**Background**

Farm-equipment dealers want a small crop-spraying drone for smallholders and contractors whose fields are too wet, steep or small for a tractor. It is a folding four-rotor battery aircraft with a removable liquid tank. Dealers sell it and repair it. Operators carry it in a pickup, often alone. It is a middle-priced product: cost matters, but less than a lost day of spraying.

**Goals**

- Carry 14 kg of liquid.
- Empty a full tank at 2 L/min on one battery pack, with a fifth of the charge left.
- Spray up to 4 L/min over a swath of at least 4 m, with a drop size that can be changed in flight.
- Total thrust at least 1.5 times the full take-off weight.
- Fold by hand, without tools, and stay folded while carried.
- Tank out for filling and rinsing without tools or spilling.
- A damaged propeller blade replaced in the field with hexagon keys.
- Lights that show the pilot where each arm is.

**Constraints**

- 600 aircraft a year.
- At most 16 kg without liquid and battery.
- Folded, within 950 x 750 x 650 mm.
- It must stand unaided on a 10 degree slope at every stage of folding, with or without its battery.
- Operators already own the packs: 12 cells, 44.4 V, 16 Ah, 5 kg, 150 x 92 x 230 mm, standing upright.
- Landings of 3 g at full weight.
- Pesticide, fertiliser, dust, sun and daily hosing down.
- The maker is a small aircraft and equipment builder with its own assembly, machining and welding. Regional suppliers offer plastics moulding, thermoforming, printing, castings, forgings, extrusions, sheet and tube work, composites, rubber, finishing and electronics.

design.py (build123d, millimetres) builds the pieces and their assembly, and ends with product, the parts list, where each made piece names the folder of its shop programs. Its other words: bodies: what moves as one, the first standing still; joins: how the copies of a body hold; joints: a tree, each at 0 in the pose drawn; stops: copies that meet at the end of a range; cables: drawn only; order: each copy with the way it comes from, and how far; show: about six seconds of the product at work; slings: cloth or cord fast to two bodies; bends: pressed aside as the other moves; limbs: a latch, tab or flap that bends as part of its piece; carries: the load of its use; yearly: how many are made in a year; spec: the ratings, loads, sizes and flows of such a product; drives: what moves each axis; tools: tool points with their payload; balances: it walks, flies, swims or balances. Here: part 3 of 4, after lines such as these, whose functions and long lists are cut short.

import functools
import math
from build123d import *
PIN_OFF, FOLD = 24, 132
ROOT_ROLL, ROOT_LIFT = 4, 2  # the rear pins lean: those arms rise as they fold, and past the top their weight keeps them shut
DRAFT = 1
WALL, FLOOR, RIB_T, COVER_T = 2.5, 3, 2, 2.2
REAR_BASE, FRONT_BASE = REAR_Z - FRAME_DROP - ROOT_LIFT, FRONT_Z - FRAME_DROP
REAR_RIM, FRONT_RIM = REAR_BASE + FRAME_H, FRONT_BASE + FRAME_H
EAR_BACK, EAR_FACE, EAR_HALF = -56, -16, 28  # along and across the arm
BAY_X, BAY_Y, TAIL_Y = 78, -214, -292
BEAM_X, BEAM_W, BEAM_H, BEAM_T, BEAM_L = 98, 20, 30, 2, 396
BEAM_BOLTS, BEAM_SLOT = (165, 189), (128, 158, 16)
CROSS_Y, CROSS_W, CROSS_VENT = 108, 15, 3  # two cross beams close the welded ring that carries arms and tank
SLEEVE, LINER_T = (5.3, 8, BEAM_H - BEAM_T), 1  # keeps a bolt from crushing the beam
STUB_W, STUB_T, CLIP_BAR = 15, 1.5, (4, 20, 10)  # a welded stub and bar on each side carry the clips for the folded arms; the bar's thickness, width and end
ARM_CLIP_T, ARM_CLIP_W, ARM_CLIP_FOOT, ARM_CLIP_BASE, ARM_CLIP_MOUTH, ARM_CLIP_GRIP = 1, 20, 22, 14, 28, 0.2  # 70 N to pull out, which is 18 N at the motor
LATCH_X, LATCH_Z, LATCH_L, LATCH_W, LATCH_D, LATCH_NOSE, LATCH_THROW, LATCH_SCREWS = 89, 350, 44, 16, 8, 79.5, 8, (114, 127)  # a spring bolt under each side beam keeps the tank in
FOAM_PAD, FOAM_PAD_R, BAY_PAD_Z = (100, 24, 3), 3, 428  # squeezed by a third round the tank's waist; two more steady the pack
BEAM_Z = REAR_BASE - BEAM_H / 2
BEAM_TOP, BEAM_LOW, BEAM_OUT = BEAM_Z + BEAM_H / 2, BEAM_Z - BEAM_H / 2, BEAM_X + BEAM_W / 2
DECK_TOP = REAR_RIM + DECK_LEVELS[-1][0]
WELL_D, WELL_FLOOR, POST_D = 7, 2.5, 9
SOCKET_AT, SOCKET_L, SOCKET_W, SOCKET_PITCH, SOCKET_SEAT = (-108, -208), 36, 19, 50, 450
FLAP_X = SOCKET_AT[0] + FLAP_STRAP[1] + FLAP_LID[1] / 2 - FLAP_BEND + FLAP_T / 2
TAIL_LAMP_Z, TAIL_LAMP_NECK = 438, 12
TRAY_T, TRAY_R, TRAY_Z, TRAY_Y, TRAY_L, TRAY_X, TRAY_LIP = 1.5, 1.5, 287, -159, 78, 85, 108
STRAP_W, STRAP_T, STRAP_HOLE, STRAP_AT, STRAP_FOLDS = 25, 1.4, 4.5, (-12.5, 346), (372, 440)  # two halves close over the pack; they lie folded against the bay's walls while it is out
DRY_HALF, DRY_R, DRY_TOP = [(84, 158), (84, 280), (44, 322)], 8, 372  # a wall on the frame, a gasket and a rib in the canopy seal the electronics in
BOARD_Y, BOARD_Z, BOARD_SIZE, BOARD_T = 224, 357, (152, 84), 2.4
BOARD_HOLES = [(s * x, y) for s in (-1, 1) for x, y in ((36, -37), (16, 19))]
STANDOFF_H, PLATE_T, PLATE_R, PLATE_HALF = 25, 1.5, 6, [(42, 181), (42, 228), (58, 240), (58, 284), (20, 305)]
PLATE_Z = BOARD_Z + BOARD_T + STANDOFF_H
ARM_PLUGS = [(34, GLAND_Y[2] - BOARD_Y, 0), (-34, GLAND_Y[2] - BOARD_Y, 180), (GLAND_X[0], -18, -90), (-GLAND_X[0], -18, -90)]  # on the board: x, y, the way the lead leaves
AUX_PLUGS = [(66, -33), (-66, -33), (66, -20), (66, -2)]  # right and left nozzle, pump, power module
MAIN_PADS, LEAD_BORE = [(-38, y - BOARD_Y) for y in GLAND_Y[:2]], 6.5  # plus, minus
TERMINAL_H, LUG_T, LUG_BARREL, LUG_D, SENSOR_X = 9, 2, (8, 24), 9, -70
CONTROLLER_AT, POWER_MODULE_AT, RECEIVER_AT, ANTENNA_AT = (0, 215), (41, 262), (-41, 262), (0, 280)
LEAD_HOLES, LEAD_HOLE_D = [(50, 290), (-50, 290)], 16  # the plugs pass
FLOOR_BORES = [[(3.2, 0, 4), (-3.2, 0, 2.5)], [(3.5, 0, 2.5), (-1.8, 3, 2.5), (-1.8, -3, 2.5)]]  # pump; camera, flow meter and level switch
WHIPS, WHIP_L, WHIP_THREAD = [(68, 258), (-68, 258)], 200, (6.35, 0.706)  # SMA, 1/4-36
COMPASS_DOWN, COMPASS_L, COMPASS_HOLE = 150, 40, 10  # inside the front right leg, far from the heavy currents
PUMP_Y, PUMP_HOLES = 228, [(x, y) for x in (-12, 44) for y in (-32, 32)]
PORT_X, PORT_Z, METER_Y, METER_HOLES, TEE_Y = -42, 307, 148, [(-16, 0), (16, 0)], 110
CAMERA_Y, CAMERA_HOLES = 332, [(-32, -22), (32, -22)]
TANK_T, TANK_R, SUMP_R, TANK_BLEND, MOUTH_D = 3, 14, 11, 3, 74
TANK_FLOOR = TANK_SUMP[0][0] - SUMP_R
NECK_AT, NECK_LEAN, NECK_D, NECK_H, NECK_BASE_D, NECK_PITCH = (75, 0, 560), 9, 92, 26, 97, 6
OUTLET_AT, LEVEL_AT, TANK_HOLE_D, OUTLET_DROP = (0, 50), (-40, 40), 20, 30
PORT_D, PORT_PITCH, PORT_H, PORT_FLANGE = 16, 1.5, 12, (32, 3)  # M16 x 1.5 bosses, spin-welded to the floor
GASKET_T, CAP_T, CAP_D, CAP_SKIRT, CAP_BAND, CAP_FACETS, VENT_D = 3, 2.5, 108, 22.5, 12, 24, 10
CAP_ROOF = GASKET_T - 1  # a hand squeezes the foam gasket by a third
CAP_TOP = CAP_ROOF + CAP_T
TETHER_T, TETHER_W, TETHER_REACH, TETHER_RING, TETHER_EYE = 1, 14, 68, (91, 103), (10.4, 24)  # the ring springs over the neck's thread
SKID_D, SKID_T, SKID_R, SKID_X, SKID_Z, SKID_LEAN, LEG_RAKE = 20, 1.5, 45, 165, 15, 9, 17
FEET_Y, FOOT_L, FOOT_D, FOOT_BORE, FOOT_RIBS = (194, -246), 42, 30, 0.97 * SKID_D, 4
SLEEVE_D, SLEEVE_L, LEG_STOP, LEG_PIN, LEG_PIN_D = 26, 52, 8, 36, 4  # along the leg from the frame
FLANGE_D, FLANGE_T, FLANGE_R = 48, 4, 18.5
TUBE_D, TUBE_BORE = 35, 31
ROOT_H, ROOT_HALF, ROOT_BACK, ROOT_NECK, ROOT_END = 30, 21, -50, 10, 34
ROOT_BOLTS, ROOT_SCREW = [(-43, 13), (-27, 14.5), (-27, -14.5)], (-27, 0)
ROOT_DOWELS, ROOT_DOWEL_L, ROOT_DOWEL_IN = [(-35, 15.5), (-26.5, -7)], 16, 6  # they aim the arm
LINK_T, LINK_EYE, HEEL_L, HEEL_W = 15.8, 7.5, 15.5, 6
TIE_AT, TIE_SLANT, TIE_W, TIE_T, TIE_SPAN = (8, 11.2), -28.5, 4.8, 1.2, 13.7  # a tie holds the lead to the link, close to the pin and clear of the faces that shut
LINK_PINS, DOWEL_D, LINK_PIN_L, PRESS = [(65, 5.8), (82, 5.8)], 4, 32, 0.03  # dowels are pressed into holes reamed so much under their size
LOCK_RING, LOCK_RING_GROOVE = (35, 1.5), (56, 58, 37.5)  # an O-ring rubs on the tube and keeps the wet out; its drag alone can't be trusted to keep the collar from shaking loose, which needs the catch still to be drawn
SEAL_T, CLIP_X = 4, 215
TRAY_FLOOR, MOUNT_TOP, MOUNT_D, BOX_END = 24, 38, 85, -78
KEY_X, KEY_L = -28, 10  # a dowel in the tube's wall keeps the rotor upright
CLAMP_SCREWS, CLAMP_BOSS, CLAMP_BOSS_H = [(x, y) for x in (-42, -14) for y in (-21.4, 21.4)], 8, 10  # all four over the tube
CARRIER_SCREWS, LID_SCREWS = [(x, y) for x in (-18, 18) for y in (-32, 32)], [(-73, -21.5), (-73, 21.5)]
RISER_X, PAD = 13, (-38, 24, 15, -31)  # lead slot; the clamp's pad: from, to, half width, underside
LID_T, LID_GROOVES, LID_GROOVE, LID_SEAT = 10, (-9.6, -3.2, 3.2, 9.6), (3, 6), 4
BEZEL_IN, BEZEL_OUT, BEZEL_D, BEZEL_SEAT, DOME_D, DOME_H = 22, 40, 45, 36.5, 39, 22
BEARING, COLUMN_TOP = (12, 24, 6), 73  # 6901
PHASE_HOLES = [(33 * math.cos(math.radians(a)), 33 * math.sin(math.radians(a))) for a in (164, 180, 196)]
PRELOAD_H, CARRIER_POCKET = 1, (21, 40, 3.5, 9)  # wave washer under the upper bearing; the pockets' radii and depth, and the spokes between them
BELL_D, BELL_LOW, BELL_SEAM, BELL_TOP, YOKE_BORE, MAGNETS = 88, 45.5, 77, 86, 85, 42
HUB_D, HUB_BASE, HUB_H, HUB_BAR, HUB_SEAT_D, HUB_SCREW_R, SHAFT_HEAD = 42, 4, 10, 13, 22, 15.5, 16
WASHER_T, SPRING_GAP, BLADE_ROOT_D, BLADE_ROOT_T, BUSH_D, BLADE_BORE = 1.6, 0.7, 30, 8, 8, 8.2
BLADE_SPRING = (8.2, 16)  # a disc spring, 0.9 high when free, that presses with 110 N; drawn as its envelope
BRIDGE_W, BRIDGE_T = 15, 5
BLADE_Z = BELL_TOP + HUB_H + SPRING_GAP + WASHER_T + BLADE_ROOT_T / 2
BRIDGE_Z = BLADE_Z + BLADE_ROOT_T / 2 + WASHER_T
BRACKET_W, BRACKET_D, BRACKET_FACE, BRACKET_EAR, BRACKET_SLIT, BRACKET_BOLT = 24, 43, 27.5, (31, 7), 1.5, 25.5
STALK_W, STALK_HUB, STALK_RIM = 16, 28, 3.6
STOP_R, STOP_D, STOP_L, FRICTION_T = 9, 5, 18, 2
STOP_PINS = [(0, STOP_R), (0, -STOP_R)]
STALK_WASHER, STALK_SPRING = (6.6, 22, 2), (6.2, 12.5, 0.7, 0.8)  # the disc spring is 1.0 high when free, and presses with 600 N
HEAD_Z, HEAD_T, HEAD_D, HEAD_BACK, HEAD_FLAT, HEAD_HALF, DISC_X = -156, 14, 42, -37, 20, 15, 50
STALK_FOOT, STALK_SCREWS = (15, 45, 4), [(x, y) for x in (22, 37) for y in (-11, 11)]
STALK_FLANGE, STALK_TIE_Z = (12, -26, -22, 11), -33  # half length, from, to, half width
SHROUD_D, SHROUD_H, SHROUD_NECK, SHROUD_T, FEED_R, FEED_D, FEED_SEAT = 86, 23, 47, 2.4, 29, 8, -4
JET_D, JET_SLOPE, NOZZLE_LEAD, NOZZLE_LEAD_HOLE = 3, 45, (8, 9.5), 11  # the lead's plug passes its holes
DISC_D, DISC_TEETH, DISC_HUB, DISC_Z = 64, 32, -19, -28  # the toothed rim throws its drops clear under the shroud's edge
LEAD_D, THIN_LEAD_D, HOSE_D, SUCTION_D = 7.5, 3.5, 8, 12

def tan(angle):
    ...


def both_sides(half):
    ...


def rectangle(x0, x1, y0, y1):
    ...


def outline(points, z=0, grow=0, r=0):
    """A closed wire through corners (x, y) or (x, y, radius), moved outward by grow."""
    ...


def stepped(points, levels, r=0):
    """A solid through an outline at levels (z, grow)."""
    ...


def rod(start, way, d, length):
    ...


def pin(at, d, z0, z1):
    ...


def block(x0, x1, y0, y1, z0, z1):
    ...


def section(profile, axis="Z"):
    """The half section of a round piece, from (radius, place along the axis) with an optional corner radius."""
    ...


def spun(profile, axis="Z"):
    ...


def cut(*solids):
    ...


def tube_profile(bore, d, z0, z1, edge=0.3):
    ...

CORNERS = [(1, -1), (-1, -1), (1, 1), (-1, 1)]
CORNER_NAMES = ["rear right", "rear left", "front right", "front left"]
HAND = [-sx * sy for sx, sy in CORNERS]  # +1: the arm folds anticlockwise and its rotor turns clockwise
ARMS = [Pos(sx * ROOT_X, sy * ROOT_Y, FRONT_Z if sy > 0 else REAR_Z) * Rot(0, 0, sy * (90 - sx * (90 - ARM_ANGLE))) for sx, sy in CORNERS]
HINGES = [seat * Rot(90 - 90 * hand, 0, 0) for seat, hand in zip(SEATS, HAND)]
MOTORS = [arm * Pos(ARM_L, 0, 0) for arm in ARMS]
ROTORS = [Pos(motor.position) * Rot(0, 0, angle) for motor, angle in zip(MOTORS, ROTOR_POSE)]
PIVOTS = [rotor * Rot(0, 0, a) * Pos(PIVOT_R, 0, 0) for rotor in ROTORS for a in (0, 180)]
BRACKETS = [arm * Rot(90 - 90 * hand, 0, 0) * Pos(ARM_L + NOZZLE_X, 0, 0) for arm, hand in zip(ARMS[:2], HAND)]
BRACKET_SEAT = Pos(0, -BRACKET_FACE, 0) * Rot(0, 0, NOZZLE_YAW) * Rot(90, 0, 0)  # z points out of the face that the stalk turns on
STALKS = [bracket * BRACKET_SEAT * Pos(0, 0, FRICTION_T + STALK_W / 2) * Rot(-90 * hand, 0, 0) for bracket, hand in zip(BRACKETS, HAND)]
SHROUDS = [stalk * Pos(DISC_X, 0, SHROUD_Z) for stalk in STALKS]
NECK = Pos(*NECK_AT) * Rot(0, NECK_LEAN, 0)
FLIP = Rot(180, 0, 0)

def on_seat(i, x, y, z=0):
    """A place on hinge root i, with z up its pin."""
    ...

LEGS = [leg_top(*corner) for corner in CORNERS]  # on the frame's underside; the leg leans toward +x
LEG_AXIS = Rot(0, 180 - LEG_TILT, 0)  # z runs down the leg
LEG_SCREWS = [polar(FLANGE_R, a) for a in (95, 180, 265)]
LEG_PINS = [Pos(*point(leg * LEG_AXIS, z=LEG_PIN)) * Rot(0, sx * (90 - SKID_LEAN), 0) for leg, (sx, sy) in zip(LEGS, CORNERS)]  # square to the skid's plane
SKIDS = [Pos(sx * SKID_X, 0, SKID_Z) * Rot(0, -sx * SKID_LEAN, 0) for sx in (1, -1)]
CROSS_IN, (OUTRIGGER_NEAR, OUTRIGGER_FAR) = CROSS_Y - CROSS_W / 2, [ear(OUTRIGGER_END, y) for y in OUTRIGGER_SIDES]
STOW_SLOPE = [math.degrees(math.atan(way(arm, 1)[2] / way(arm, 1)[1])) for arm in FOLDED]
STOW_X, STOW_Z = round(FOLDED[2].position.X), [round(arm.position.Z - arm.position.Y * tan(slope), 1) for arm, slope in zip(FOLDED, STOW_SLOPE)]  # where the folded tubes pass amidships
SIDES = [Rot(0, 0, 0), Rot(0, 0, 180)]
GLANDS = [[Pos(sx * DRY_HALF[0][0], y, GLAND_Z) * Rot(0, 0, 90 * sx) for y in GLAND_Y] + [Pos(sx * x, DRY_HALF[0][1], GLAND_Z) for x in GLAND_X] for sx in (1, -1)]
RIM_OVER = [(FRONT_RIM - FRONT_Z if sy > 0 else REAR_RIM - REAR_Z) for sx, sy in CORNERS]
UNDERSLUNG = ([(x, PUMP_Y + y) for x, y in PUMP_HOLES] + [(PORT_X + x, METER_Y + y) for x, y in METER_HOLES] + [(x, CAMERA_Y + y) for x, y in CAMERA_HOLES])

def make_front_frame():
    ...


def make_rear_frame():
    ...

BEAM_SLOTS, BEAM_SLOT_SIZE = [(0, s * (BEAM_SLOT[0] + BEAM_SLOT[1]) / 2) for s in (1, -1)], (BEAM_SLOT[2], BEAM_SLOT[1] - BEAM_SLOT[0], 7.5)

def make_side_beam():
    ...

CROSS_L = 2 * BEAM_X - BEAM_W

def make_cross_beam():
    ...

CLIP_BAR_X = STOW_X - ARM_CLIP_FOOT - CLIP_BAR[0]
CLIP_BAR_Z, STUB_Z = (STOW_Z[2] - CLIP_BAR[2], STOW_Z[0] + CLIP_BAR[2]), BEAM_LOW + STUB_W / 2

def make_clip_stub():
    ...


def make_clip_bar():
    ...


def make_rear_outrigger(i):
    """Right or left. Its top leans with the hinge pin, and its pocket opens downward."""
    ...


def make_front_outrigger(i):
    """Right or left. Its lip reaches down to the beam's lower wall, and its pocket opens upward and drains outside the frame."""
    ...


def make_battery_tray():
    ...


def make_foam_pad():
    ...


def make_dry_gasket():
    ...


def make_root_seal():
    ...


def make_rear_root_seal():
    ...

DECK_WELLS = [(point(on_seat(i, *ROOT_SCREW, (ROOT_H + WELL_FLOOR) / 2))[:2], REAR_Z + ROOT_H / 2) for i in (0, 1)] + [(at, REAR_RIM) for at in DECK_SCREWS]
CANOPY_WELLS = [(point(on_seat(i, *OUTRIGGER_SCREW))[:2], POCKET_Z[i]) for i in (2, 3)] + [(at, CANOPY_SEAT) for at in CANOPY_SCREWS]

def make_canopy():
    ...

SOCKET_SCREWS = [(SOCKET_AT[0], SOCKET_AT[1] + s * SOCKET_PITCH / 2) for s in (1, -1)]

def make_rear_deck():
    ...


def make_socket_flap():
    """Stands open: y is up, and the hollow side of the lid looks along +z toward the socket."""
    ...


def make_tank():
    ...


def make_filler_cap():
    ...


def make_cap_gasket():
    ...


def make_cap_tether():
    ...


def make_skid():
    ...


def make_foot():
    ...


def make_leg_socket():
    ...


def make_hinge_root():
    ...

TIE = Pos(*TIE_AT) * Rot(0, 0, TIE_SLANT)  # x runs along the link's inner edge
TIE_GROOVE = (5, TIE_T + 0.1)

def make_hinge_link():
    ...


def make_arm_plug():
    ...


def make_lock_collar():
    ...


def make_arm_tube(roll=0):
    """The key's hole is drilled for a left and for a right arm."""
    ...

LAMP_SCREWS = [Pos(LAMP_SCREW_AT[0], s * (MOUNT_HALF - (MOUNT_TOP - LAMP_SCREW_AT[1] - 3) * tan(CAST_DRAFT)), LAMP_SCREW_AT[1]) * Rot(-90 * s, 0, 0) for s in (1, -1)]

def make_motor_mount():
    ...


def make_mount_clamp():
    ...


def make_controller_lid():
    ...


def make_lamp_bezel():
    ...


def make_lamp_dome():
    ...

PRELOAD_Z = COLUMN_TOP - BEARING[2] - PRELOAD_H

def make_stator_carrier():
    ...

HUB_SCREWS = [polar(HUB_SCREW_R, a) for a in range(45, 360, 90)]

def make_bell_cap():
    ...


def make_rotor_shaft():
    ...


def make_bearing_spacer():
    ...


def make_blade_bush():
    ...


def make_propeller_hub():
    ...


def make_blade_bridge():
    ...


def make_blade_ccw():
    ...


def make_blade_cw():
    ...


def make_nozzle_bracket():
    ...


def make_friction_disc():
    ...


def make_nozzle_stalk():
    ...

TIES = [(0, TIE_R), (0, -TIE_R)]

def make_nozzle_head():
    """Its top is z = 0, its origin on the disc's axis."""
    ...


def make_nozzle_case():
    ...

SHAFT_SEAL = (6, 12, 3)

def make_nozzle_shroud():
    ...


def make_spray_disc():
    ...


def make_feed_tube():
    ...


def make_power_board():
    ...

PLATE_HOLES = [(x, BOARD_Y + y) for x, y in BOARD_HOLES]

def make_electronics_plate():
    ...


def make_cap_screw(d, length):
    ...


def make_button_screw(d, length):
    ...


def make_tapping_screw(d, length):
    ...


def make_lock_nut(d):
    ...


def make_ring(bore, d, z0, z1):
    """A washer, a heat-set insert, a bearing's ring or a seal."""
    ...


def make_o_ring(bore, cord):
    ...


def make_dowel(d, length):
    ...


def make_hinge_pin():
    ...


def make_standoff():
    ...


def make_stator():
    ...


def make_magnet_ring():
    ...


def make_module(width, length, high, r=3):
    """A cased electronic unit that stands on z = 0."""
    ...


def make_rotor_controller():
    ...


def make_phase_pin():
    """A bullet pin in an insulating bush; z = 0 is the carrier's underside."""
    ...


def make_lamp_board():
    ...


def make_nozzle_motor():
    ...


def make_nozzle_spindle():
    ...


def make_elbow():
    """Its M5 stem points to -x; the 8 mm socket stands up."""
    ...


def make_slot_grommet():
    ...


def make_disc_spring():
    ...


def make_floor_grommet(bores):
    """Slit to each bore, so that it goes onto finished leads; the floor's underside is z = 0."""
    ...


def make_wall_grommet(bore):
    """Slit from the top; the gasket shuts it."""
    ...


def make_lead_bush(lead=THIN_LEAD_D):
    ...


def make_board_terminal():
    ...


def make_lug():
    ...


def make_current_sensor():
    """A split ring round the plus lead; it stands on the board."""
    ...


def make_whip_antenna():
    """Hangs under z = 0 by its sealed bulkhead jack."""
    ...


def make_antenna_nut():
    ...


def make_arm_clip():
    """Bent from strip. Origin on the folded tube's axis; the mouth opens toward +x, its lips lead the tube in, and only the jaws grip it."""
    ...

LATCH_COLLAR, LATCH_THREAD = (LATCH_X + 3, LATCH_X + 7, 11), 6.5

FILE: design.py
def make_latch_case():
    """Its axis is x; it hangs under the side beam and the stub."""
    top, (start, end, d) = BEAM_LOW - LATCH_Z, LATCH_COLLAR
    with BuildPart() as case:
        extrude(Plane.YZ.offset(LATCH_X) * Face(outline(both_sides([(LATCH_W / 2, -LATCH_W / 2, 6), (LATCH_W / 2, top, 0)]))), amount=LATCH_L)
        cut(rod((LATCH_X, 0, 0), (1, 0, 0), LATCH_D + 0.2, LATCH_L), rod((start, 0, 0), (1, 0, 0), d + 0.4, end - start + LATCH_THROW))
        cut(*[pin((x, 0), 4, top - LATCH_THREAD, top) for x in LATCH_SCREWS])
    return case.part


def make_latch_bolt():
    (start, end, d), r, knob = LATCH_COLLAR, LATCH_D / 2, LATCH_X + LATCH_L + 4
    with BuildPart() as bolt:
        revolve(section([(0, LATCH_NOSE), (r, LATCH_NOSE), (r, start), (d / 2, start), (d / 2, end), (r, end), (r, knob), (8, knob + 3, 1.5), (8, knob + 9, 2), (0, knob + 9)], "X"), Axis.X)
        cut(Pos(LATCH_NOSE, 0, 1.5 - r) * Rot(0, -45, 0) * block(-5, 15, -5, 5, 0, 10))  # the sinking tank pushes it back by this bevel
    return bolt.part


def make_battery_strap():
    """Its eyelet is on the tray's right side; unfolded it is 300 long."""
    (low, high), wall, step = STRAP_FOLDS, BAY_X - STRAP_T / 2 - 0.1, STRAP_T + 0.2
    run = [(TRAY_X - STRAP_T / 2, STRAP_AT[1] - 10), (TRAY_X - STRAP_T / 2, BEAM_LOW - 3), (wall, REAR_BASE - 6), (wall, high)]
    run += [(wall - k * step, z) for k in (1, 2, 3) for z in ((high, low) if k % 2 else (low, high))]
    with BuildPart() as strap:
        extrude(Plane.XZ * Face(Wire.make_polygon(run, close=False).offset_2d(STRAP_T / 2)), amount=STRAP_W / 2, both=True)
        cut(rod((TRAY_X, 0, STRAP_AT[1]), (-1, 0, 0), 4.3, 3))
    return strap.part


def make_tie(corners):
    """A cable tie, drawn tight round corners (y, z, radius)."""
    with BuildPart() as tie:
        extrude(Plane.YZ * Face(outline(corners, grow=TIE_T), [outline(corners)]), amount=TIE_W / 2, both=True)
    return tie.part


def make_inline_plug():
    with BuildPart() as plug:
        revolve(section([(0, -20), (2.8, -20), (3.8, -6), (5, -6), (5, 6), (3.8, 6), (2.8, 20), (0, 20)], "X"), Axis.X)
    return plug.part


CLIP_EYE = -(TUBE_D + HOSE_D) / 2 - 1.6


def make_hose_clip():
    with BuildPart() as clip:
        with BuildSketch(Plane.YZ):
            for z, d, mode in ((0, TUBE_D + 2.6, Mode.ADD), (CLIP_EYE, HOSE_D + 3.2, Mode.ADD), (0, TUBE_D, Mode.SUBTRACT), (CLIP_EYE, HOSE_D + 0.6, Mode.SUBTRACT)):
                with Locations((0, z)):
                    Circle(d / 2, mode=mode)
        extrude(amount=2.5, both=True)
    return clip.part


PORT_DROP = PORT_Z - FRONT_BASE


def make_pump():
    """Hangs under z = 0: brushless motor, diaphragm head, inlet down and outlet aft."""
    with BuildPart() as pump:
        add(stepped(rectangle(-20, 52, -38, 38), [(-3, 0), (0, 0)], 5))
        add([block(-20, 52, -12, 12, -10, -1), Pos(0, 0, -27) * spun(tube_profile(0, 46, -24, 61, 2), "X")])
        add(Plane.YZ * stepped(rectangle(-26, 26, -52, -2), [(-61, -3), (-58, 0), (-22, 0)], 10))
        add([rod((PORT_X, -20, PORT_DROP), (0, -1, 0), 14, 22), pin((PORT_X, 0), 18, -66, -50)])
        cut(rod((PORT_X, -32, PORT_DROP), (0, -1, 0), HOSE_D, 10), pin((PORT_X, 0), SUCTION_D, -66, -54))  # push-in sockets
        cut(rod((PORT_X, -20, PORT_DROP), (0, -1, 0), 5, 22), pin((PORT_X, 0), 7, -66, -46), *[pin(at, 4.5, -4, 1) for at in PUMP_HOLES])
    return pump.part


def make_flow_meter():
    with BuildPart() as meter:
        add([stepped(rectangle(-22, 22, -8, 8), [(-3, 0), (0, 0)], 4), stepped(rectangle(-11, 11, -14, 14), [(-36, 0), (0, 0)], 4)])
        add(rod((0, 26, PORT_DROP), (0, -1, 0), 14, 50))
        cut(rod((0, 16, PORT_DROP), (0, 1, 0), HOSE_D, 10))
        cut(rod((0, 26, PORT_DROP), (0, -1, 0), 5, 50), rod((0, -14, PORT_DROP), (0, -1, 0), HOSE_D, 10), *[pin(at, 4.5, -4, 1) for at in METER_HOLES])
    return meter.part


def make_tee():
    with BuildPart() as tee:
        add([spun(tube_profile(0, 13, -19, 19, 1), "X"), rod((0, 0, 0), (0, 1, 0), HOSE_D, METER_Y - 14 - TEE_Y)])
        cut(rod((-19, 0, 0), (1, 0, 0), 5.5, 38), rod((0, 0, 0), (0, 1, 0), 5, 40), *[rod((9 * s, 0, 0), (s, 0, 0), HOSE_D, 10) for s in (1, -1)])
    return tee.part

def make_tank_boss():
    """The tank's underside is z = 0."""
    flange, thick = PORT_FLANGE
    with BuildPart() as boss:
        revolve(section([(PORT_D / 2, -PORT_H), (12, -PORT_H), (12, -thick), (flange / 2, -thick), (flange / 2, 0), (TANK_HOLE_D / 2, 0), (TANK_HOLE_D / 2, TANK_T), (PORT_D / 2, TANK_T)]), Axis.Z)
    return boss.part


STEM = [(11, -PORT_H - 5), (11, -PORT_H), (PORT_D / 2, -PORT_H), (PORT_D / 2, -1), (6.5, -1)]  # its shoulder carries an O-ring
COUPLING_FACE, COUPLING_D, COUPLING_IN, COUPLER_L = 24, 12, 12, 24


def make_tank_outlet():
    """Its valve shuts when the hose's coupler is drawn."""
    with BuildPart() as outlet:
        revolve(section([(0, -OUTLET_DROP - 10), (10, -OUTLET_DROP - 10, 3), (10, STEM[0][1]), *STEM, (6.5, 24), (0, 24)]), Axis.Z)
        add(rod((0, 0, -OUTLET_DROP), (0, 1, 0), 18, COUPLING_FACE))
        cut(pin((0, 0), 9, -OUTLET_DROP - 4, 22), rod((0, 0, -OUTLET_DROP), (0, 1, 0), 8, COUPLING_FACE))
        cut(rod((0, COUPLING_FACE, -OUTLET_DROP), (0, -1, 0), COUPLING_D, COUPLING_IN), rod((0, COUPLING_FACE - 3, -OUTLET_DROP), (0, -1, 0), COUPLING_D + 1.2, 3))
        cut(*[Rot(0, 0, a) * block(-9, 9, -0.6, 0.6, TANK_T + 0.5, 20) for a in (0, 60, 120)])  # strainer
    return outlet.part


def make_hose_coupler():
    """Plugs into the outlet along -x, and shuts its hose when drawn."""
    r = COUPLING_D / 2
    with BuildPart() as coupler:
        revolve(section([(4, -COUPLING_IN), (r - 0.8, -COUPLING_IN), (r, 1 - COUPLING_IN), (r, -6), (r + 0.5, -3), (r, -3), (r, 0), (9, 0), (9, COUPLER_L),
                         (SUCTION_D / 2, COUPLER_L), (SUCTION_D / 2, COUPLER_L - 12), (4, COUPLER_L - 12)], "X"), Axis.X)
    return coupler.part


def make_level_switch():
    with BuildPart() as switch:
        revolve(section([(0, -PORT_H - 12), (5, -PORT_H - 12), (5, STEM[0][1]), *STEM, (4, 2), (4, 14), (6.5, 14), (6.5, 30), (0, 32)]), Axis.Z)
    return switch.part


def make_cap_vent():
    with BuildPart() as vent:
        roof = -TETHER_T - CAP_T
        revolve(section([(1, roof - 4), (VENT_D / 2 - 0.5, roof - 4), (VENT_D / 2 + 0.4, roof), (VENT_D / 2, roof), (VENT_D / 2, 0), (13, 0), (13, 3.5, 2), (1, 4.5)]), Axis.Z)
    return vent.part


CAMERA_DROP, CAMERA_LAMPS = -46, 31


def make_camera():
    with BuildPart() as camera:
        add([stepped(rectangle(-40, 40, -29, 12), [(-3, 0), (0, 0)], 5), block(-24, 24, -10, 10, CAMERA_DROP, -1)])
        add(Plane.XZ * stepped(rectangle(-46, 46, CAMERA_DROP - 15, CAMERA_DROP + 17), [(-16, -2), (-14, 0), (14, 0)], 12))
        add([rod((x, 0, CAMERA_DROP), (0, 1, 0), d, 19) for x, d in ((-CAMERA_LAMPS, 20), (0, 14), (CAMERA_LAMPS, 20))])
        cut(*[pin(at, 4.5, -4, 1) for at in CAMERA_HOLES])
    return camera.part


def make_tail_lamp():
    """z points aft from the frame's skin; its neck lies in the frame's notch, under the deck."""
    with BuildPart() as lamp:
        with BuildSketch():
            Ellipse(14, 11)
        with BuildSketch(Plane.XY.offset(7)):
            Ellipse(11, 9)
        loft()
        add([pin((0, 0), 17, -9, -WALL - 0.4), spun([(0, 0), (5, 0), (5, 10, 3), (0, 10.5)])])
        half = TAIL_LAMP_NECK / 2
        extrude(Face(outline([(-half, -half, half - 0.3), (half, -half, half - 0.3), (half, half, 0), (-half, half, 0)], -WALL - 0.4)), amount=WALL + 0.4)
    return lamp.part


SOCKET_PINS, SOCKET_BACK = (-8, 8), -12


def make_power_socket():
    """z = 0 is its flange's face, under the deck."""
    top = DECK_TOP - SOCKET_SEAT + 2
    with BuildPart() as socket:
        add(stepped(rectangle(-SOCKET_W / 2, SOCKET_W / 2, -SOCKET_L / 2, SOCKET_L / 2), [(SOCKET_BACK, 0), (top, 0)], 6))
        add(stepped(rectangle(-6, 6, -SOCKET_PITCH / 2 - 5, SOCKET_PITCH / 2 + 5), [(-3, 0), (0, 0)], 4))
        cut(stepped(rectangle(-SOCKET_W / 2, SOCKET_W / 2, -SOCKET_L / 2, SOCKET_L / 2), [(0, -2), (top, -2)], 6))
        add([pin((0, y), 9, 0, top - 2) for y in SOCKET_PINS])
        cut(*[pin((0, s * SOCKET_PITCH / 2), 3.3, -4, 1) for s in (1, -1)])
    return socket.part


ARM_PLUG, AUX_PLUG = (-8, 36, 21, 11), (10.2, 5.2, 20)


def make_arm_connector():
    """An XT90 socket with the lead's plug in it, lying along x."""
    x0, x1, width, high = ARM_PLUG
    with BuildPart() as connector:
        extrude(Plane.YZ.offset(x0) * Face(outline([(-width / 2, 0), (width / 2 - 2.5, 0), (width / 2, 2.5), (width / 2, high - 2.5), (width / 2 - 2.5, high), (-width / 2, high)])), amount=x1 - x0)
        cut(block(15.7, 16.3, -width, width, high - 0.8, high))
    return connector.part


# ================================================================ where every copy stands
def each(places, *local):
    return [place * spot for place in places for spot in local]


def spots(points, z, turn=Rot(0, 0, 0)):
    return [Pos(x, y, z) * turn for x, y in points]


FRONT_BEAM_BOLTS = [(sx * BEAM_X, y) for sx in (1, -1) for y in BEAM_BOLTS]
REAR_BEAM_BOLTS = [(x, -y) for x, y in FRONT_BEAM_BOLTS]
BOARD = Pos(0, BOARD_Y, BOARD_Z)
BOARD_FACE = BOARD * Pos(0, 0, BOARD_T)
CONNECTORS = [BOARD_FACE * Pos(x, y) * Rot(0, 0, a) for x, y, a in ARM_PLUGS]
PUMP, METER, CAMERA = Pos(0, PUMP_Y, FRONT_BASE), Pos(PORT_X, METER_Y, FRONT_BASE), Pos(0, CAMERA_Y, FRONT_BASE)
SOCKET, FLAP = Pos(*SOCKET_AT, SOCKET_SEAT), Pos(FLAP_X, SOCKET_AT[1], DECK_TOP) * Rot(0, 0, -90) * Rot(90, 0, 0)
LAMPS = each(MOTORS, Rot(0, 90, 0))
HEADS = each(STALKS, Pos(DISC_X, 0, HEAD_Z))
ELBOWS = (Pos(HEAD_BACK, 0, -HEAD_T / 2) * Rot(0, 0, 180), Pos(HEAD_FLAT, 0, -HEAD_T / 2) * FLIP)
INLINE_PLUGS = [motor * Pos(-6, -hand * 12, -58) * Rot(0, 0, hand * 25) * Rot(0, 32, 0) for motor, hand in zip(MOTORS[:2], HAND)]
ROOT_BOLT_PLACES = [on_seat(i, *at) for i in range(4) for at in ROOT_BOLTS]
ROOT_SEALS = [arm * Pos(EAR_FACE - SEAL_T * (hand < 0), 0, rim) * Rot(0, 0, 90 * hand) * Rot(-90, 0, 0) for arm, hand, rim in zip(ARMS, HAND, RIM_OVER)]
COVER_SCREWS = [on_seat(i, *ROOT_SCREW, ROOT_H / 2 + WELL_FLOOR) for i in (0, 1)] + [Pos(*at, z + WELL_FLOOR) for at, z in DECK_WELLS[2:] + CANOPY_WELLS]
LUGS = [BOARD_FACE * Pos(*at, TERMINAL_H) * Rot(0, 0, 180) for at in MAIN_PADS]
SENSOR = BOARD_FACE * Pos(SENSOR_X, MAIN_PADS[0][1])
TANK_PORTS = spots([OUTLET_AT, LEVEL_AT], TANK_FLOOR)
COUPLER = TANK_PORTS[0] * Pos(0, COUPLING_FACE, -OUTLET_DROP) * Rot(0, 0, 90)
FLOOR_GROMMETS = [Pos(*at, FRONT_BASE) * side for at, side in zip(LEAD_HOLES, SIDES)]
THICK_GLANDS, THIN_GLANDS = GLANDS[0][2:4] + GLANDS[1][:4], [*GLANDS[0][:2], GLANDS[0][4], GLANDS[1][4]]
ARM_CLIPS = [Pos(sx * STOW_X, 0, z) * Rot(slope, 0, 0) * SIDES[sx < 0] for (sx, sy), z, slope in zip(CORNERS, STOW_Z, STOW_SLOPE)]
LATCHES = each(SIDES, Pos(0, 0, LATCH_Z))
FOAM_PADS = ([Rot(0, 0, a) * Pos(0, y, BEAM_Z + 1) * Rot(90, 0, 0) for a, y in ((-90, CROSS_L / 2), (90, CROSS_L / 2), (180, CROSS_IN), (0, CROSS_IN), (0, -CROSS_IN - CROSS_W))]
             + [Pos(0, BAY_Y - (REAR_RIM - BAY_PAD_Z) * tan(DRAFT), BAY_PAD_Z) * Rot(-90 - DRAFT, 0, 0)])
STRAPS = [Pos(0, TRAY_Y + STRAP_AT[0]) * side for side in SIDES]
STRAP_EYES = each(STRAPS, Pos(TRAY_X - STRAP_T, 0, STRAP_AT[1]) * Rot(0, -90, 0))  # z points into the tray
ROOT_DOWEL_PLACES = [on_seat(i, *at, ROOT_H / 2 - ROOT_DOWEL_IN if i > 1 else ROOT_DOWEL_IN - ROOT_H / 2 - ROOT_DOWEL_L) for i in range(4) for at in ROOT_DOWELS]
TIED = LINK_T / 2 - TIE_GROOVE[1]
LINK_TIE = [(TIE_SPAN, -TIED, 0), (TIE_SPAN, TIED, 0), (-2.5, TIED, 3), (-LEAD_D - 0.1, 3, 3), (-LEAD_D - 0.1, -3, 3), (-2.5, -TIED, 3)]
STALK_TIE = [(-9, -STALK_W / 2), (9, -STALK_W / 2), (9.1 + THIN_LEAD_D, -1.5), (9.1 + THIN_LEAD_D, 1.5), (9, STALK_W / 2), (-9, STALK_W / 2)]
STALK_FACE = FRICTION_T + STALK_W
CW, CCW = [i for i in range(4) if HAND[i] > 0], [i for i in range(4) if HAND[i] < 0]
DECK_FACE = PLATE_Z + PLATE_T

if __name__ == "__main__":
    side_beam, cross_beam, skid, foot, leg_socket = make_side_beam(), make_cross_beam(), make_skid(), make_foot(), make_leg_socket()
    hinge_root, hinge_link, arm_plug, lock_collar = make_hinge_root(), make_hinge_link(), make_arm_plug(), make_lock_collar()
    motor_mount, mount_clamp, controller_lid, lamp_bezel, lamp_dome = make_motor_mount(), make_mount_clamp(), make_controller_lid(), make_lamp_bezel(), make_lamp_dome()
    stator_carrier, bell_cap, rotor_shaft, bearing_spacer = make_stator_carrier(), make_bell_cap(), make_rotor_shaft(), make_bearing_spacer()
    propeller_hub, blade_bridge, blade_bush, blade_cw, blade_ccw = make_propeller_hub(), make_blade_bridge(), make_blade_bush(), make_blade_cw(), make_blade_ccw()
    nozzle_bracket, nozzle_stalk, nozzle_head, nozzle_case = make_nozzle_bracket(), make_nozzle_stalk(), make_nozzle_head(), make_nozzle_case()
    nozzle_shroud, spray_disc, feed_tube = make_nozzle_shroud(), make_spray_disc(), make_feed_tube()

    def copies(piece, places):
        return [place * piece for place in places]

    assembly = Compound(children=[
        Location() * make_front_frame(),  # Front frame-1
        Location() * make_rear_frame(),  # Rear frame-1
        *copies(side_beam, spots([(BEAM_X, 0), (-BEAM_X, 0)], BEAM_Z)),  # Side beam
        *copies(cross_beam, spots([(0, -CROSS_Y), (0, CROSS_Y)], BEAM_Z)),  # Cross beam
        Location() * make_rear_outrigger(0),  # Rear right outrigger-1
        Location() * make_rear_outrigger(1),  # Rear left outrigger-1
        Location() * make_front_outrigger(2),  # Front right outrigger-1
        Location() * make_front_outrigger(3),  # Front left outrigger-1
        *copies(make_clip_stub(), each(SIDES, Pos(0, 0, STUB_Z))),  # Clip stub
        *copies(make_clip_bar(), each(SIDES, Pos(CLIP_BAR_X, 0))),  # Clip bar
        *copies(make_arm_clip(), ARM_CLIPS),  # Arm clip
        *copies(make_button_screw(4, 6), each(ARM_CLIPS, Pos(ARM_CLIP_T - ARM_CLIP_FOOT, 0) * Rot(0, 90, 0))),  # Clip screw
        *copies(make_latch_case(), LATCHES),  # Latch case
        *copies(make_latch_bolt(), LATCHES),  # Latch bolt
        *copies(make_button_screw(4, 20), each(SIDES, *spots([(x, 0) for x in LATCH_SCREWS], BEAM_LOW + STUB_W))),  # Latch screw
        *copies(make_foam_pad(), FOAM_PADS),  # Foam pad
        *copies(make_ring(*SLEEVE[:2], -SLEEVE[2], 0), spots(FRONT_BEAM_BOLTS + REAR_BEAM_BOLTS, BEAM_TOP)),  # Beam sleeve
        *copies(make_slot_grommet(), each(spots([(BEAM_X, 0), (-BEAM_X, 0)], BEAM_TOP), *spots(BEAM_SLOTS, 0))),  # Slot grommet
        Pos(0, TRAY_Y, TRAY_Z) * make_battery_tray(),  # Battery tray-1
        *copies(make_battery_strap(), STRAPS),  # Battery strap
        *copies(make_ring(4.3, 12, 0, 1), STRAP_EYES),  # Strap washer
        *copies(make_button_screw(4, 10), each(STRAP_EYES, Pos(0, 0, 1))),  # Strap screw
        *copies(make_lock_nut(4), each(STRAP_EYES, Pos(0, 0, -STRAP_T - TRAY_T) * FLIP)),  # Strap nut
        *copies(make_ring(5, 6, -10, 0), spots(FRONT_BEAM_BOLTS, BEAM_LOW)),  # Beam insert
        *copies(make_button_screw(5, 40), spots(FRONT_BEAM_BOLTS, BEAM_TOP)),  # Front beam bolt
        *copies(make_ring(5.3, 15, 0, 1.2), spots(REAR_BEAM_BOLTS, BEAM_TOP + FLOOR)),  # Beam washer
        *copies(make_button_screw(5, 45), spots(REAR_BEAM_BOLTS, BEAM_TOP + FLOOR + 1.2)),  # Rear beam bolt
        *copies(make_lock_nut(5), spots(REAR_BEAM_BOLTS, BEAM_LOW - TRAY_T, FLIP)),  # Beam nut
        Location() * make_canopy(),  # Canopy-1
        Location() * make_rear_deck(),  # Rear deck-1
        *copies(make_ring(3, 4, -6, 0), [Pos(*at, z) for at, z in DECK_WELLS[2:] + CANOPY_WELLS[2:]]),  # Cover insert
        *copies(make_button_screw(3, 8), COVER_SCREWS),  # Cover screw
        SOCKET * make_power_socket(),  # Power socket-1
        *copies(make_tapping_screw(2.9, 9.5), spots(SOCKET_SCREWS, SOCKET_SEAT - 3, FLIP)),  # Socket screw
        FLAP * make_socket_flap(),  # Socket flap-1
        Pos(0, TAIL_Y, TAIL_LAMP_Z) * Rot(90, 0, 0) * make_tail_lamp(),  # Tail lamp-1

        Location() * make_tank(),  # Tank-1
        NECK * make_filler_cap(),  # Filler cap-1
        NECK * Pos(0, 0, CAP_ROOF - GASKET_T) * make_cap_gasket(),  # Cap gasket-1
        NECK * Pos(0, 0, -NECK_H) * make_cap_tether(),  # Cap tether-1
        NECK * Pos(0, 0, CAP_TOP + TETHER_T) * make_cap_vent(),  # Cap vent-1
        *copies(make_tank_boss(), TANK_PORTS),  # Tank boss
        TANK_PORTS[0] * make_tank_outlet(),  # Tank outlet-1
        COUPLER * make_hose_coupler(),  # Hose coupler-1
        TANK_PORTS[1] * make_level_switch(),  # Level switch-1
        PUMP * make_pump(),  # Pump-1
        METER * make_flow_meter(),  # Flow meter-1
        Pos(PORT_X, TEE_Y, PORT_Z) * make_tee(),  # Tee-1
        CAMERA * make_camera(),  # Camera-1
        *copies(make_tapping_screw(3.9, 13), spots(UNDERSLUNG, FRONT_BASE - 3, FLIP)),  # Floor screw
        FLOOR_GROMMETS[0] * make_floor_grommet(FLOOR_BORES[0]),  # Pump grommet-1
        FLOOR_GROMMETS[1] * make_floor_grommet(FLOOR_BORES[1]),  # Sensor grommet-1
        *copies(make_wall_grommet(LEAD_D), THICK_GLANDS),  # Wall grommet
        *copies(make_wall_grommet(THIN_LEAD_D), THIN_GLANDS),  # Small wall grommet
        Pos(0, 0, DRY_TOP) * make_dry_gasket(),  # Canopy gasket-1
        *copies(make_whip_antenna(), spots(WHIPS, FRONT_BASE)),  # Whip antenna
        *copies(make_antenna_nut(), spots(WHIPS, FRONT_BASE + FLOOR)),  # Antenna nut
        LEGS[2] * LEG_AXIS * Pos(0, 0, COMPASS_DOWN) * make_dowel(SKID_D - 2 * SKID_T - 0.1, COMPASS_L),  # Compass-1

        BOARD * make_power_board(),  # Power board-1
        *copies(make_arm_connector(), CONNECTORS),  # Arm connector
        *copies(make_module(*AUX_PLUG, r=2), each([BOARD_FACE], *spots(AUX_PLUGS, 0))),  # Small connector
        *copies(make_board_terminal(), each([BOARD_FACE], *spots(MAIN_PADS, 0))),  # Board terminal
        *copies(make_lug(), LUGS),  # Lug
        *copies(make_button_screw(6, 10), each(LUGS, Pos(0, 0, LUG_T))),  # Lug screw
        SENSOR * make_current_sensor(),  # Current sensor-1
        *copies(make_ring(3, 4, -6, 0), each([BOARD], *spots(BOARD_HOLES, 0))),  # Deck insert
        *copies(make_standoff(), each([BOARD_FACE], *spots(BOARD_HOLES, 0))),  # Standoff
        Pos(0, 0, PLATE_Z) * make_electronics_plate(),  # Electronics plate-1
        *copies(make_button_screw(3, 8), spots(PLATE_HOLES, DECK_FACE)),  # Plate screw
        Pos(*CONTROLLER_AT, DECK_FACE) * make_module(73, 48, 18),  # Flight controller-1
        Pos(*POWER_MODULE_AT, DECK_FACE) * make_module(32, 40, 13),  # Power module-1
        Pos(*RECEIVER_AT, DECK_FACE) * make_module(30, 40, 12),  # Receiver-1
        Pos(*ANTENNA_AT, DECK_FACE) * make_module(48, 48, 14, 23),  # Satellite antenna-1

        *copies(skid, SKIDS),  # Skid
        *copies(foot, each(SKIDS, *[Pos(0, y, 0) * Rot(90, 0, 0) for y in FEET_Y])),  # Foot
        *copies(leg_socket, LEGS),  # Leg socket
        *copies(make_ring(2.4, LEG_PIN_D, -SLEEVE_D / 2, SLEEVE_D / 2), LEG_PINS),  # Leg pin
        *copies(make_ring(4, 5, -8, 0), each(LEGS, *spots(LEG_SCREWS, 0, FLIP))),  # Leg insert
        *copies(make_button_screw(4, 12), each(LEGS, *spots(LEG_SCREWS, -FLANGE_T, FLIP))),  # Leg screw

        *copies(hinge_root, HINGES),  # Hinge root
        *copies(make_dowel(DOWEL_D, ROOT_DOWEL_L), ROOT_DOWEL_PLACES),  # Root dowel
        *copies(make_cap_screw(5, 40), each(ROOT_BOLT_PLACES[:6], Pos(0, 0, ROOT_H / 2))),  # Rear root bolt
        *copies(make_cap_screw(5, 40), each(ROOT_BOLT_PLACES[6:], Pos(0, 0, -ROOT_H / 2) * FLIP)),  # Front root bolt
        *copies(make_rear_root_seal(), ROOT_SEALS[:2]),  # Rear root seal
        *copies(make_root_seal(), ROOT_SEALS[2:]),  # Root seal
        *copies(make_hinge_pin(), [on_seat(i, 0, PIN_OFF, ROOT_H / 2) for i in range(4)]),  # Hinge pin
        *copies(make_lock_nut(6), [on_seat(i, 0, PIN_OFF, -ROOT_H / 2) * FLIP for i in range(4)]),  # Hinge nut
        *copies(hinge_link, HINGES),  # Hinge link
        *copies(make_tie(LINK_TIE), each(HINGES, TIE)),  # Link tie
        *copies(arm_plug, HINGES),  # Arm plug
        *copies(make_arm_tube(ROOT_ROLL), HINGES[:2]),  # Rear arm tube
        *copies(make_arm_tube(), HINGES[2:]),  # Arm tube
        *copies(make_dowel(DOWEL_D, LINK_PIN_L), each(HINGES, *spots(LINK_PINS, -LINK_PIN_L / 2))),  # Link pin
        *copies(lock_collar, HINGES),  # Lock collar
        *copies(make_o_ring(*LOCK_RING), each(HINGES, Pos(sum(LOCK_RING_GROOVE[:2]) / 2, 0) * Rot(0, 90, 0))),  # Lock ring

        *copies(motor_mount, MOTORS),  # Motor mount
        *copies(make_dowel(DOWEL_D, KEY_L), each(MOTORS, Pos(KEY_X, 0, TUBE_BORE / 2 - 0.4))),  # Mount key
        *copies(mount_clamp, MOTORS),  # Mount clamp
        *copies(make_lead_bush(0), each(MOTORS[2:], Pos(RISER_X, 0, PAD[3]) * FLIP)),  # Blanking plug
        *copies(make_cap_screw(4, 16), each(MOTORS, *spots(CLAMP_SCREWS, -8, FLIP))),  # Clamp screw
        *copies(make_rotor_controller(), MOTORS),  # Rotor controller
        *copies(controller_lid, each(MOTORS, Pos(0, 0, MOUNT_TOP))),  # Controller lid
        *copies(make_button_screw(3, 12), each(MOTORS, *spots(LID_SCREWS, MOUNT_TOP + LID_SEAT))),  # Lid screw
        *copies(lamp_bezel, LAMPS),  # Lamp bezel
        *copies(make_button_screw(3, 10), each(MOTORS, *LAMP_SCREWS)),  # Lamp screw
        *copies(make_lamp_board(), each(LAMPS, Pos(0, 0, BEZEL_SEAT))),  # Arm lamp
        *copies(lamp_dome, each(LAMPS, Pos(0, 0, BEZEL_SEAT))),  # Lamp dome
        *copies(stator_carrier, MOTORS),  # Stator carrier
        *copies(make_phase_pin(), each(MOTORS, *spots(PHASE_HOLES, MOUNT_TOP))),  # Phase pin
        *copies(make_ring(20, BEARING[1] - 0.4, 0, PRELOAD_H), each(MOTORS, Pos(0, 0, PRELOAD_Z))),  # Bearing spring
        *copies(make_cap_screw(4, 20), each(MOTORS, *spots(CARRIER_SCREWS, TRAY_FLOOR, FLIP))),  # Carrier screw
        *copies(make_stator(), MOTORS),  # Stator
        *copies(make_ring(16.2, BEARING[1], 0, BEARING[2]), each(MOTORS, Pos(0, 0, MOUNT_TOP), Pos(0, 0, COLUMN_TOP - BEARING[2]))),  # Bearing outer ring
        *copies(make_ring(BEARING[0], 15.8, 0, BEARING[2]), each(MOTORS, Pos(0, 0, MOUNT_TOP), Pos(0, 0, COLUMN_TOP - BEARING[2]))),  # Bearing inner ring
        *copies(bearing_spacer, each(ROTORS, Pos(0, 0, MOUNT_TOP + BEARING[2]))),  # Bearing spacer
        *copies(rotor_shaft, ROTORS),  # Rotor shaft
        *copies(make_ring(5.3, 15, -1.2, 0), each(ROTORS, Pos(0, 0, MOUNT_TOP))),  # Shaft washer
        *copies(make_button_screw(5, 10), each(ROTORS, Pos(0, 0, MOUNT_TOP - 1.2) * FLIP)),  # Shaft screw
        *copies(bell_cap, ROTORS),  # Bell cap
        *copies(make_magnet_ring(), ROTORS),  # Magnet ring
        *copies(propeller_hub, each(ROTORS, Pos(0, 0, BELL_TOP))),  # Propeller hub
        *copies(make_cap_screw(4, 12), each(ROTORS, *spots(HUB_SCREWS, BELL_TOP + HUB_BASE))),  # Hub screw
        *copies(blade_bush, each(PIVOTS, Pos(0, 0, BELL_TOP + HUB_H))),  # Blade bush
        *copies(make_ring(*BLADE_SPRING, 0, SPRING_GAP), each(PIVOTS, Pos(0, 0, BELL_TOP + HUB_H))),  # Blade spring
        *copies(make_ring(8.4, 16, 0, WASHER_T), each(PIVOTS, Pos(0, 0, BELL_TOP + HUB_H + SPRING_GAP), Pos(0, 0, BRIDGE_Z - WASHER_T))),  # Blade washer
        *copies(blade_cw, each([PIVOTS[2 * i + k] for i in CW for k in (0, 1)], Pos(0, 0, BLADE_Z))),  # Blade CW
        *copies(blade_ccw, each([PIVOTS[2 * i + k] for i in CCW for k in (0, 1)], Pos(0, 0, BLADE_Z))),  # Blade CCW
        *copies(blade_bridge, each(ROTORS, Pos(0, 0, BRIDGE_Z))),  # Blade bridge
        *copies(make_cap_screw(5, 25), each(PIVOTS, Pos(0, 0, BRIDGE_Z + BRIDGE_T))),  # Blade bolt

        *copies(make_hose_clip(), each(ARMS[:2], Pos(CLIP_X, 0, 0))),  # Hose clip
        *copies(nozzle_bracket, BRACKETS),  # Nozzle bracket
        *copies(make_button_screw(4, 14), each(BRACKETS, Pos(0, BRACKET_BOLT, BRACKET_EAR[1]))),  # Bracket screw
        *copies(make_dowel(STOP_D, STOP_L), each(each(BRACKETS, BRACKET_SEAT), *spots(STOP_PINS, -STOP_L / 2))),  # Stop pin
        *copies(make_friction_disc(), each(BRACKETS, BRACKET_SEAT)),  # Friction disc

        *copies(make_ring(*STALK_WASHER[:2], 0, STALK_WASHER[2]), each(BRACKETS, BRACKET_SEAT * Pos(0, 0, STALK_FACE))),  # Stalk washer
        *copies(make_disc_spring(), each(BRACKETS, BRACKET_SEAT * Pos(0, 0, STALK_FACE + STALK_WASHER[2]))),  # Stalk spring
        *copies(make_cap_screw(6, 30), each(BRACKETS, BRACKET_SEAT * Pos(0, 0, STALK_FACE + STALK_WASHER[2] + STALK_SPRING[3]))),  # Stalk bolt
        *copies(nozzle_stalk, each(STALKS, Rot(90, 0, 0))),  # Nozzle stalk
        *copies(make_cap_screw(3, 12), each(STALKS, *spots(STALK_SCREWS, HEAD_Z + STALK_FOOT[2] - 0.13))),  # Stalk screw
        *copies(nozzle_head, HEADS),  # Nozzle head
        *copies(make_cap_screw(3, 20), each(HEADS, *spots(TIES, 0))),  # Head screw
        *copies(make_elbow(), each(HEADS, ELBOWS[0])),  # Drip valve
        *copies(make_elbow(), each(HEADS, ELBOWS[1])),  # Elbow
        *copies(make_lead_bush(), each(HEADS, Pos(*NOZZLE_LEAD, 0)) + each(MOTORS, Pos(RISER_X, 0, PAD[3]) * FLIP)[:2]),  # Lead bush
        *copies(make_tie(STALK_TIE), each(STALKS, Plane((0, 0, STALK_TIE_Z), x_dir=(0, 0, 1), z_dir=(0, 1, 0)).location)),  # Stalk tie
        *copies(nozzle_case, SHROUDS),  # Nozzle case
        *copies(make_nozzle_motor(), SHROUDS),  # Nozzle motor
        *copies(make_nozzle_spindle(), SHROUDS),  # Nozzle spindle
        *copies(make_ring(SHAFT_SEAL[0], SHAFT_SEAL[1], -SHAFT_SEAL[2], 0), SHROUDS),  # Shaft seal
        *copies(nozzle_shroud, SHROUDS),  # Nozzle shroud
        *copies(make_button_screw(3, 8), each(SHROUDS, *spots(TIES, -SHROUD_T, FLIP))),  # Shroud screw
        *copies(feed_tube, each(SHROUDS, Pos(FEED_R, 0, 0))),  # Feed tube
        *copies(spray_disc, SHROUDS),  # Spray disc
        *copies(make_lock_nut(4), each(SHROUDS, Pos(0, 0, DISC_Z) * FLIP)),  # Disc nut
        *copies(make_inline_plug(), INLINE_PLUGS),  # Nozzle plug
    ])


# ================================================================ the product
def made(name, material, finish, **more):
    return {name: {"folder": name.lower().replace(" ", "_"), "material": material, "finish": finish, **more}}


def unit(name, what, finish, grams, material="ABS", **more):
    return {name: {"bought": what, "finish": finish, "material": material, "grams": grams, **more}}


def thread(male, d, pitch, start, end):
    return {"male": male, "d": d, "pitch": pitch, "from": start, "to": end}


def of(name, i, count=1):
    """The copies of a piece that belong to corner i, where each corner has count of them."""
    return [f"{name}-{i * count + k + 1}" for k in range(count)]


def one(name, i):
    return f"{name}-{i + 1}"


def tube(i):
    return one("Arm tube" if i > 1 else "Rear arm tube", i % 2)


def seal(i):
    return one("Root seal" if i > 1 else "Rear root seal", i % 2)


def outrigger(i):
    return f"{CORNER_NAMES[i].capitalize()} outrigger-1"


def root_bolts(i):
    return of("Front root bolt" if i > 1 else "Rear root bolt", i % 2, 3)


def pad_bush(i):
    return one("Blanking plug", i - 2) if i > 1 else one("Lead bush", i + 2)


def blades(i):
    return of("Blade CW", CW.index(i), 2) if i in CW else of("Blade CCW", CCW.index(i), 2)


NYLON, ALLOY, BLACK, ANODISED, YELLOW = "PA6-GF30", "aluminium 6061-T6", "black plastic", "black anodised aluminium", "#f2d80a plastic"
STANDARD = {
    "Beam insert": "INSERT M5x10", "Front beam bolt": "ISO7380 M5x40", "Rear beam bolt": "ISO7380 M5x45", "Beam nut": "ISO7040 M5", "Cover insert": "INSERT M3x6",
    "Cover screw": "ISO7380 M3x8", "Socket screw": "TAPPING 2.9x9.5", "Floor screw": "TAPPING 3.9x13", "Deck insert": "INSERT M3x6", "Plate screw": "ISO7380 M3x8",
    "Lug screw": "ISO7380 M6x10", "Leg insert": "INSERT M4x8", "Leg screw": "ISO7380 M4x12", "Rear root bolt": "ISO4762 M5x40", "Front root bolt": "ISO4762 M5x40",
    "Hinge nut": "ISO7040 M6", "Mount key": "ISO2338 4x10", "Clamp screw": "ISO4762 M4x16", "Lid screw": "ISO7380 M3x12",
    "Carrier screw": "ISO4762 M4x20", "Bearing outer ring": "BEARING 6901", "Bearing inner ring": "BEARING 6901", "Shaft screw": "ISO7380 M5x10", "Hub screw": "ISO4762 M4x12",
    "Blade washer": "NYLON M8", "Blade bolt": "ISO4762 M5x25", "Bracket screw": "ISO7380 M4x14",
    "Stalk bolt": "ISO4762 M6x30", "Stalk screw": "ISO4762 M3x12", "Head screw": "ISO4762 M3x20", "Shroud screw": "ISO7380 M3x8", "Disc nut": "ISO10511 M4",
    "Root dowel": "ISO2338 4x16", "Clip screw": "ISO7380 M4x6", "Latch screw": "ISO7380 M4x20", "Strap screw": "ISO7380 M4x10", "Strap nut": "ISO10511 M4", "Lamp screw": "ISO7380 M3x10"}
ROTOR_MOTOR = "frameless brushless outrunner motor 81 x 20, wound stator and magnet ring, 36 slots, 42 poles, 100 rpm/V, 44 V 1400 W rated"
NOZZLE_MOTOR = "brushless inrunner motor 24 x 30 with built-in driver, 44 V 60 W, 12000 rpm, IP67"
TANK_LATCH = "spring latch with a bevelled 8 mm bolt, 8 throw, 15 N, with a notch that holds it out"
PIECES = {
    **made("Front frame", NYLON, BLACK), **made("Rear frame", NYLON, BLACK), **made("Side beam", ALLOY, ANODISED), **made("Cross beam", ALLOY, ANODISED),
    **{name: piece for corner in CORNER_NAMES for name, piece in made(f"{corner.capitalize()} outrigger", ALLOY, ANODISED).items()},
    **made("Clip stub", ALLOY, ANODISED), **made("Clip bar", ALLOY, ANODISED),
    **made("Battery tray", "aluminium 5052-H32", ANODISED), **made("Canopy", "ASA", YELLOW), **made("Rear deck", "ASA", YELLOW),
    **made("Socket flap", "rubber EPDM", "black rubber"), **made("Root seal", "rubber EPDM", "black rubber"), **made("Rear root seal", "rubber EPDM", "black rubber"),
    **made("Tank", "HDPE", "#e6e8ee plastic"), **made("Filler cap", "PP", BLACK),
    # The grade of gaskets and pads is closed-cell EPDM foam
    **made("Cap gasket", "foam", "black rubber"), **made("Canopy gasket", "foam", "black rubber"), **made("Foam pad", "foam", "black rubber"), **made("Cap tether", "PP", BLACK, flexible=True),
    **made("Power board", "FR4", "green"), **made("Electronics plate", "aluminium 5052-H32", ANODISED),
    **made("Skid", ALLOY, "black paint"), **made("Foot", "rubber EPDM", "black rubber"), **made("Leg socket", NYLON, BLACK),
    **made("Hinge root", ALLOY, ANODISED), **made("Hinge link", "aluminium 7075-T6", ANODISED),
    **made("Arm plug", ALLOY, ANODISED), **made("Lock collar", ALLOY, ANODISED),
    **made("Motor mount", "aluminium A380", "black paint"), **made("Mount clamp", "aluminium A380", "black paint"), **made("Controller lid", ALLOY, ANODISED),
    **made("Lamp bezel", ALLOY, "aluminium"), **made("Lamp dome", "PC", "clear"), **made("Stator carrier", ALLOY, ANODISED), **made("Bell cap", ALLOY, ANODISED),
    **made("Rotor shaft", "stainless steel 420", "stainless steel"), **made("Bearing spacer", ALLOY, "aluminium"),
    **made("Propeller hub", ALLOY, ANODISED), **made("Blade bridge", ALLOY, ANODISED), **made("Blade bush", "stainless steel 303", "stainless steel"),
    **made("Blade CW", NYLON, "#3a3d45 plastic"), **made("Blade CCW", NYLON, "#3a3d45 plastic"),
    **made("Nozzle bracket", ALLOY, ANODISED), **made("Nozzle stalk", NYLON, BLACK), **made("Nozzle head", ALLOY, ANODISED), **made("Nozzle case", ALLOY, "aluminium"),
    **made("Friction disc", "acetal (POM)", BLACK), **made("Nozzle shroud", NYLON, BLACK), **made("Spray disc", "acetal (POM)", "#d8dade plastic"), **made("Feed tube", "stainless steel 316", "stainless steel"),
    **{name: {"bought": size, "finish": "brass" if "INSERT" in size else BLACK if "NYLON" in size else "stainless steel"} for name, size in STANDARD.items()},
    **unit("Arm tube", "woven carbon tube 35 x 31, cut and drilled", "#1e1f22 plastic", 142, "carbon fibre"),
    **unit("Rear arm tube", "woven carbon tube 35 x 31, cut and drilled for a leaning hinge", "#1e1f22 plastic", 142, "carbon fibre"),
    **unit("Link pin", "hardened stainless dowel ISO 8734, 4 x 32", "stainless steel", 3, "stainless steel 420"),
    **unit("Stop pin", "hardened stainless dowel ISO 8734, 5 x 18", "stainless steel", 2.7, "stainless steel 420"),
    **unit("Leg pin", "spring pin ISO 8752, 4 x 26", "blackened steel", 1.5, "stainless spring steel 301"),
    "Lock ring": {"bought": "ORING 35x1.5", "finish": "black rubber", "material": "rubber EPDM"},
    **unit("Beam washer", "large washer ISO 7093 M5", "stainless steel", 1.5, "stainless steel 304"),
    **unit("Stalk washer", "extra large washer ISO 7094 M6", "blackened steel", 5.4, "stainless steel 304"),
    **unit("Stalk spring", "disc spring DIN 2093 A 12.5, 12.5 x 6.2 x 0.7", "stainless steel", 0.5, "stainless spring steel 301"),
    **unit("Blade spring", "disc spring DIN 2093 C 16, 16 x 8.2 x 0.4", "stainless steel", 0.5, "stainless spring steel 301"),
    **unit("Bearing spring", "wave spring washer 20 x 23.6 x 0.3, 2 high when free, 40 N at 1", "stainless steel", 0.3, "stainless spring steel 301"),
    **unit("Strap washer", "large washer ISO 7093 M4", "stainless steel", 0.8, "stainless steel 304"),
    **unit("Battery strap", "double-sided hook-and-loop strap 25 x 300 with an eyelet, 250 N over a lap of 100", "black fabric", 6, "fabric"),
    **unit("Arm clip", "plastic-coated spring steel tool clip for 35 mm tube, lets go at 70 N", BLACK, 18, "stainless spring steel 301", flexible=True),
    **unit("Latch case", TANK_LATCH, BLACK, 14, NYLON, threads=[thread(False, 4, 0.7, (x, 0, BEAM_LOW - LATCH_Z), (x, 0, BEAM_LOW - LATCH_Z - LATCH_THREAD)) for x in LATCH_SCREWS]),
    **unit("Latch bolt", TANK_LATCH, ANODISED, 13, ALLOY),
    **unit("Link tie", "cable tie 4.8 x 120", BLACK, 0.4, "PA6", flexible=True), **unit("Stalk tie", "cable tie 4.8 x 120", BLACK, 0.5, "PA6", flexible=True),
    **unit("Tank boss", "spin-weld boss M16 x 1.5", "#e6e8ee plastic", 4, "HDPE", threads=[thread(False, PORT_D, PORT_PITCH, (0, 0, -PORT_H), (0, 0, TANK_T))]),
    **unit("Pump grommet", "slit EPDM sealing grommet for a 16 hole and two leads", "black rubber", 1.7, "rubber EPDM"),
    **unit("Sensor grommet", "slit EPDM sealing grommet for a 16 hole and three leads", "black rubber", 1.7, "rubber EPDM"),
    **unit("Wall grommet", "slit EPDM slide-in grommet 14 x 14 for a 7.5 lead", "black rubber", 1.2, "rubber EPDM"),
    **unit("Small wall grommet", "slit EPDM slide-in grommet 14 x 14 for a 3.5 lead", "black rubber", 1.4, "rubber EPDM"),
    **unit("Lead bush", "slit EPDM strain-relief bush for an 11 hole", "black rubber", 0.8, "rubber EPDM"), **unit("Blanking plug", "EPDM blanking plug for an 11 hole", "black rubber", 0.9, "rubber EPDM"),
    **unit("Phase pin", "4 mm bullet pin in an insulating bush, 80 A", "brass", 1.8, "brass C360"),
    **unit("Board terminal", "solder-in power terminal M6, 250 A", "brass", 7, "brass C360", threads=[thread(False, 6, 1, (0, 0, TERMINAL_H), (0, 0, 0.2))]),
    **unit("Lug", "crimp lug, M6, 16 mm2", "copper", 6, "copper"),
    **unit("Hinge pin", "shoulder screw ISO 7379, 8 x 30, M6", "stainless steel", 19, "stainless steel 304", threads=[thread(True, 6, 1, (0, 0, -ROOT_H), (0, 0, -ROOT_H - 11))]),
    **unit("Beam sleeve", "round spacer 8 x 5.3 x 28", "aluminium", 2, ALLOY), **unit("Slot grommet", "edge grommet for a slot 16 x 30", BLACK, 0.5, "PA6"),
    **unit("Shaft washer", "large washer ISO 7093 M5", "stainless steel", 1.5, "stainless steel 304"),
    **unit("Standoff", "hexagon spacer M3 x 25, male and female", "aluminium", 1.7, ALLOY, threads=[thread(True, 3, 0.5, (0, 0, 0), (0, 0, -7)), thread(False, 3, 0.5, (0, 0, STANDOFF_H), (0, 0, STANDOFF_H - 8))]),
    **unit("Stator", ROTOR_MOTOR, "copper", 390, "electrical steel M270-35A"),
    **unit("Magnet ring", ROTOR_MOTOR, "black paint", 165, "mild steel S235"),
    **unit("Rotor controller", "potted field-oriented motor controller with gap pads, 44 V 80 A, with an isolated command input, a lamp output and bullet sockets for supply and phases", BLACK, 85),
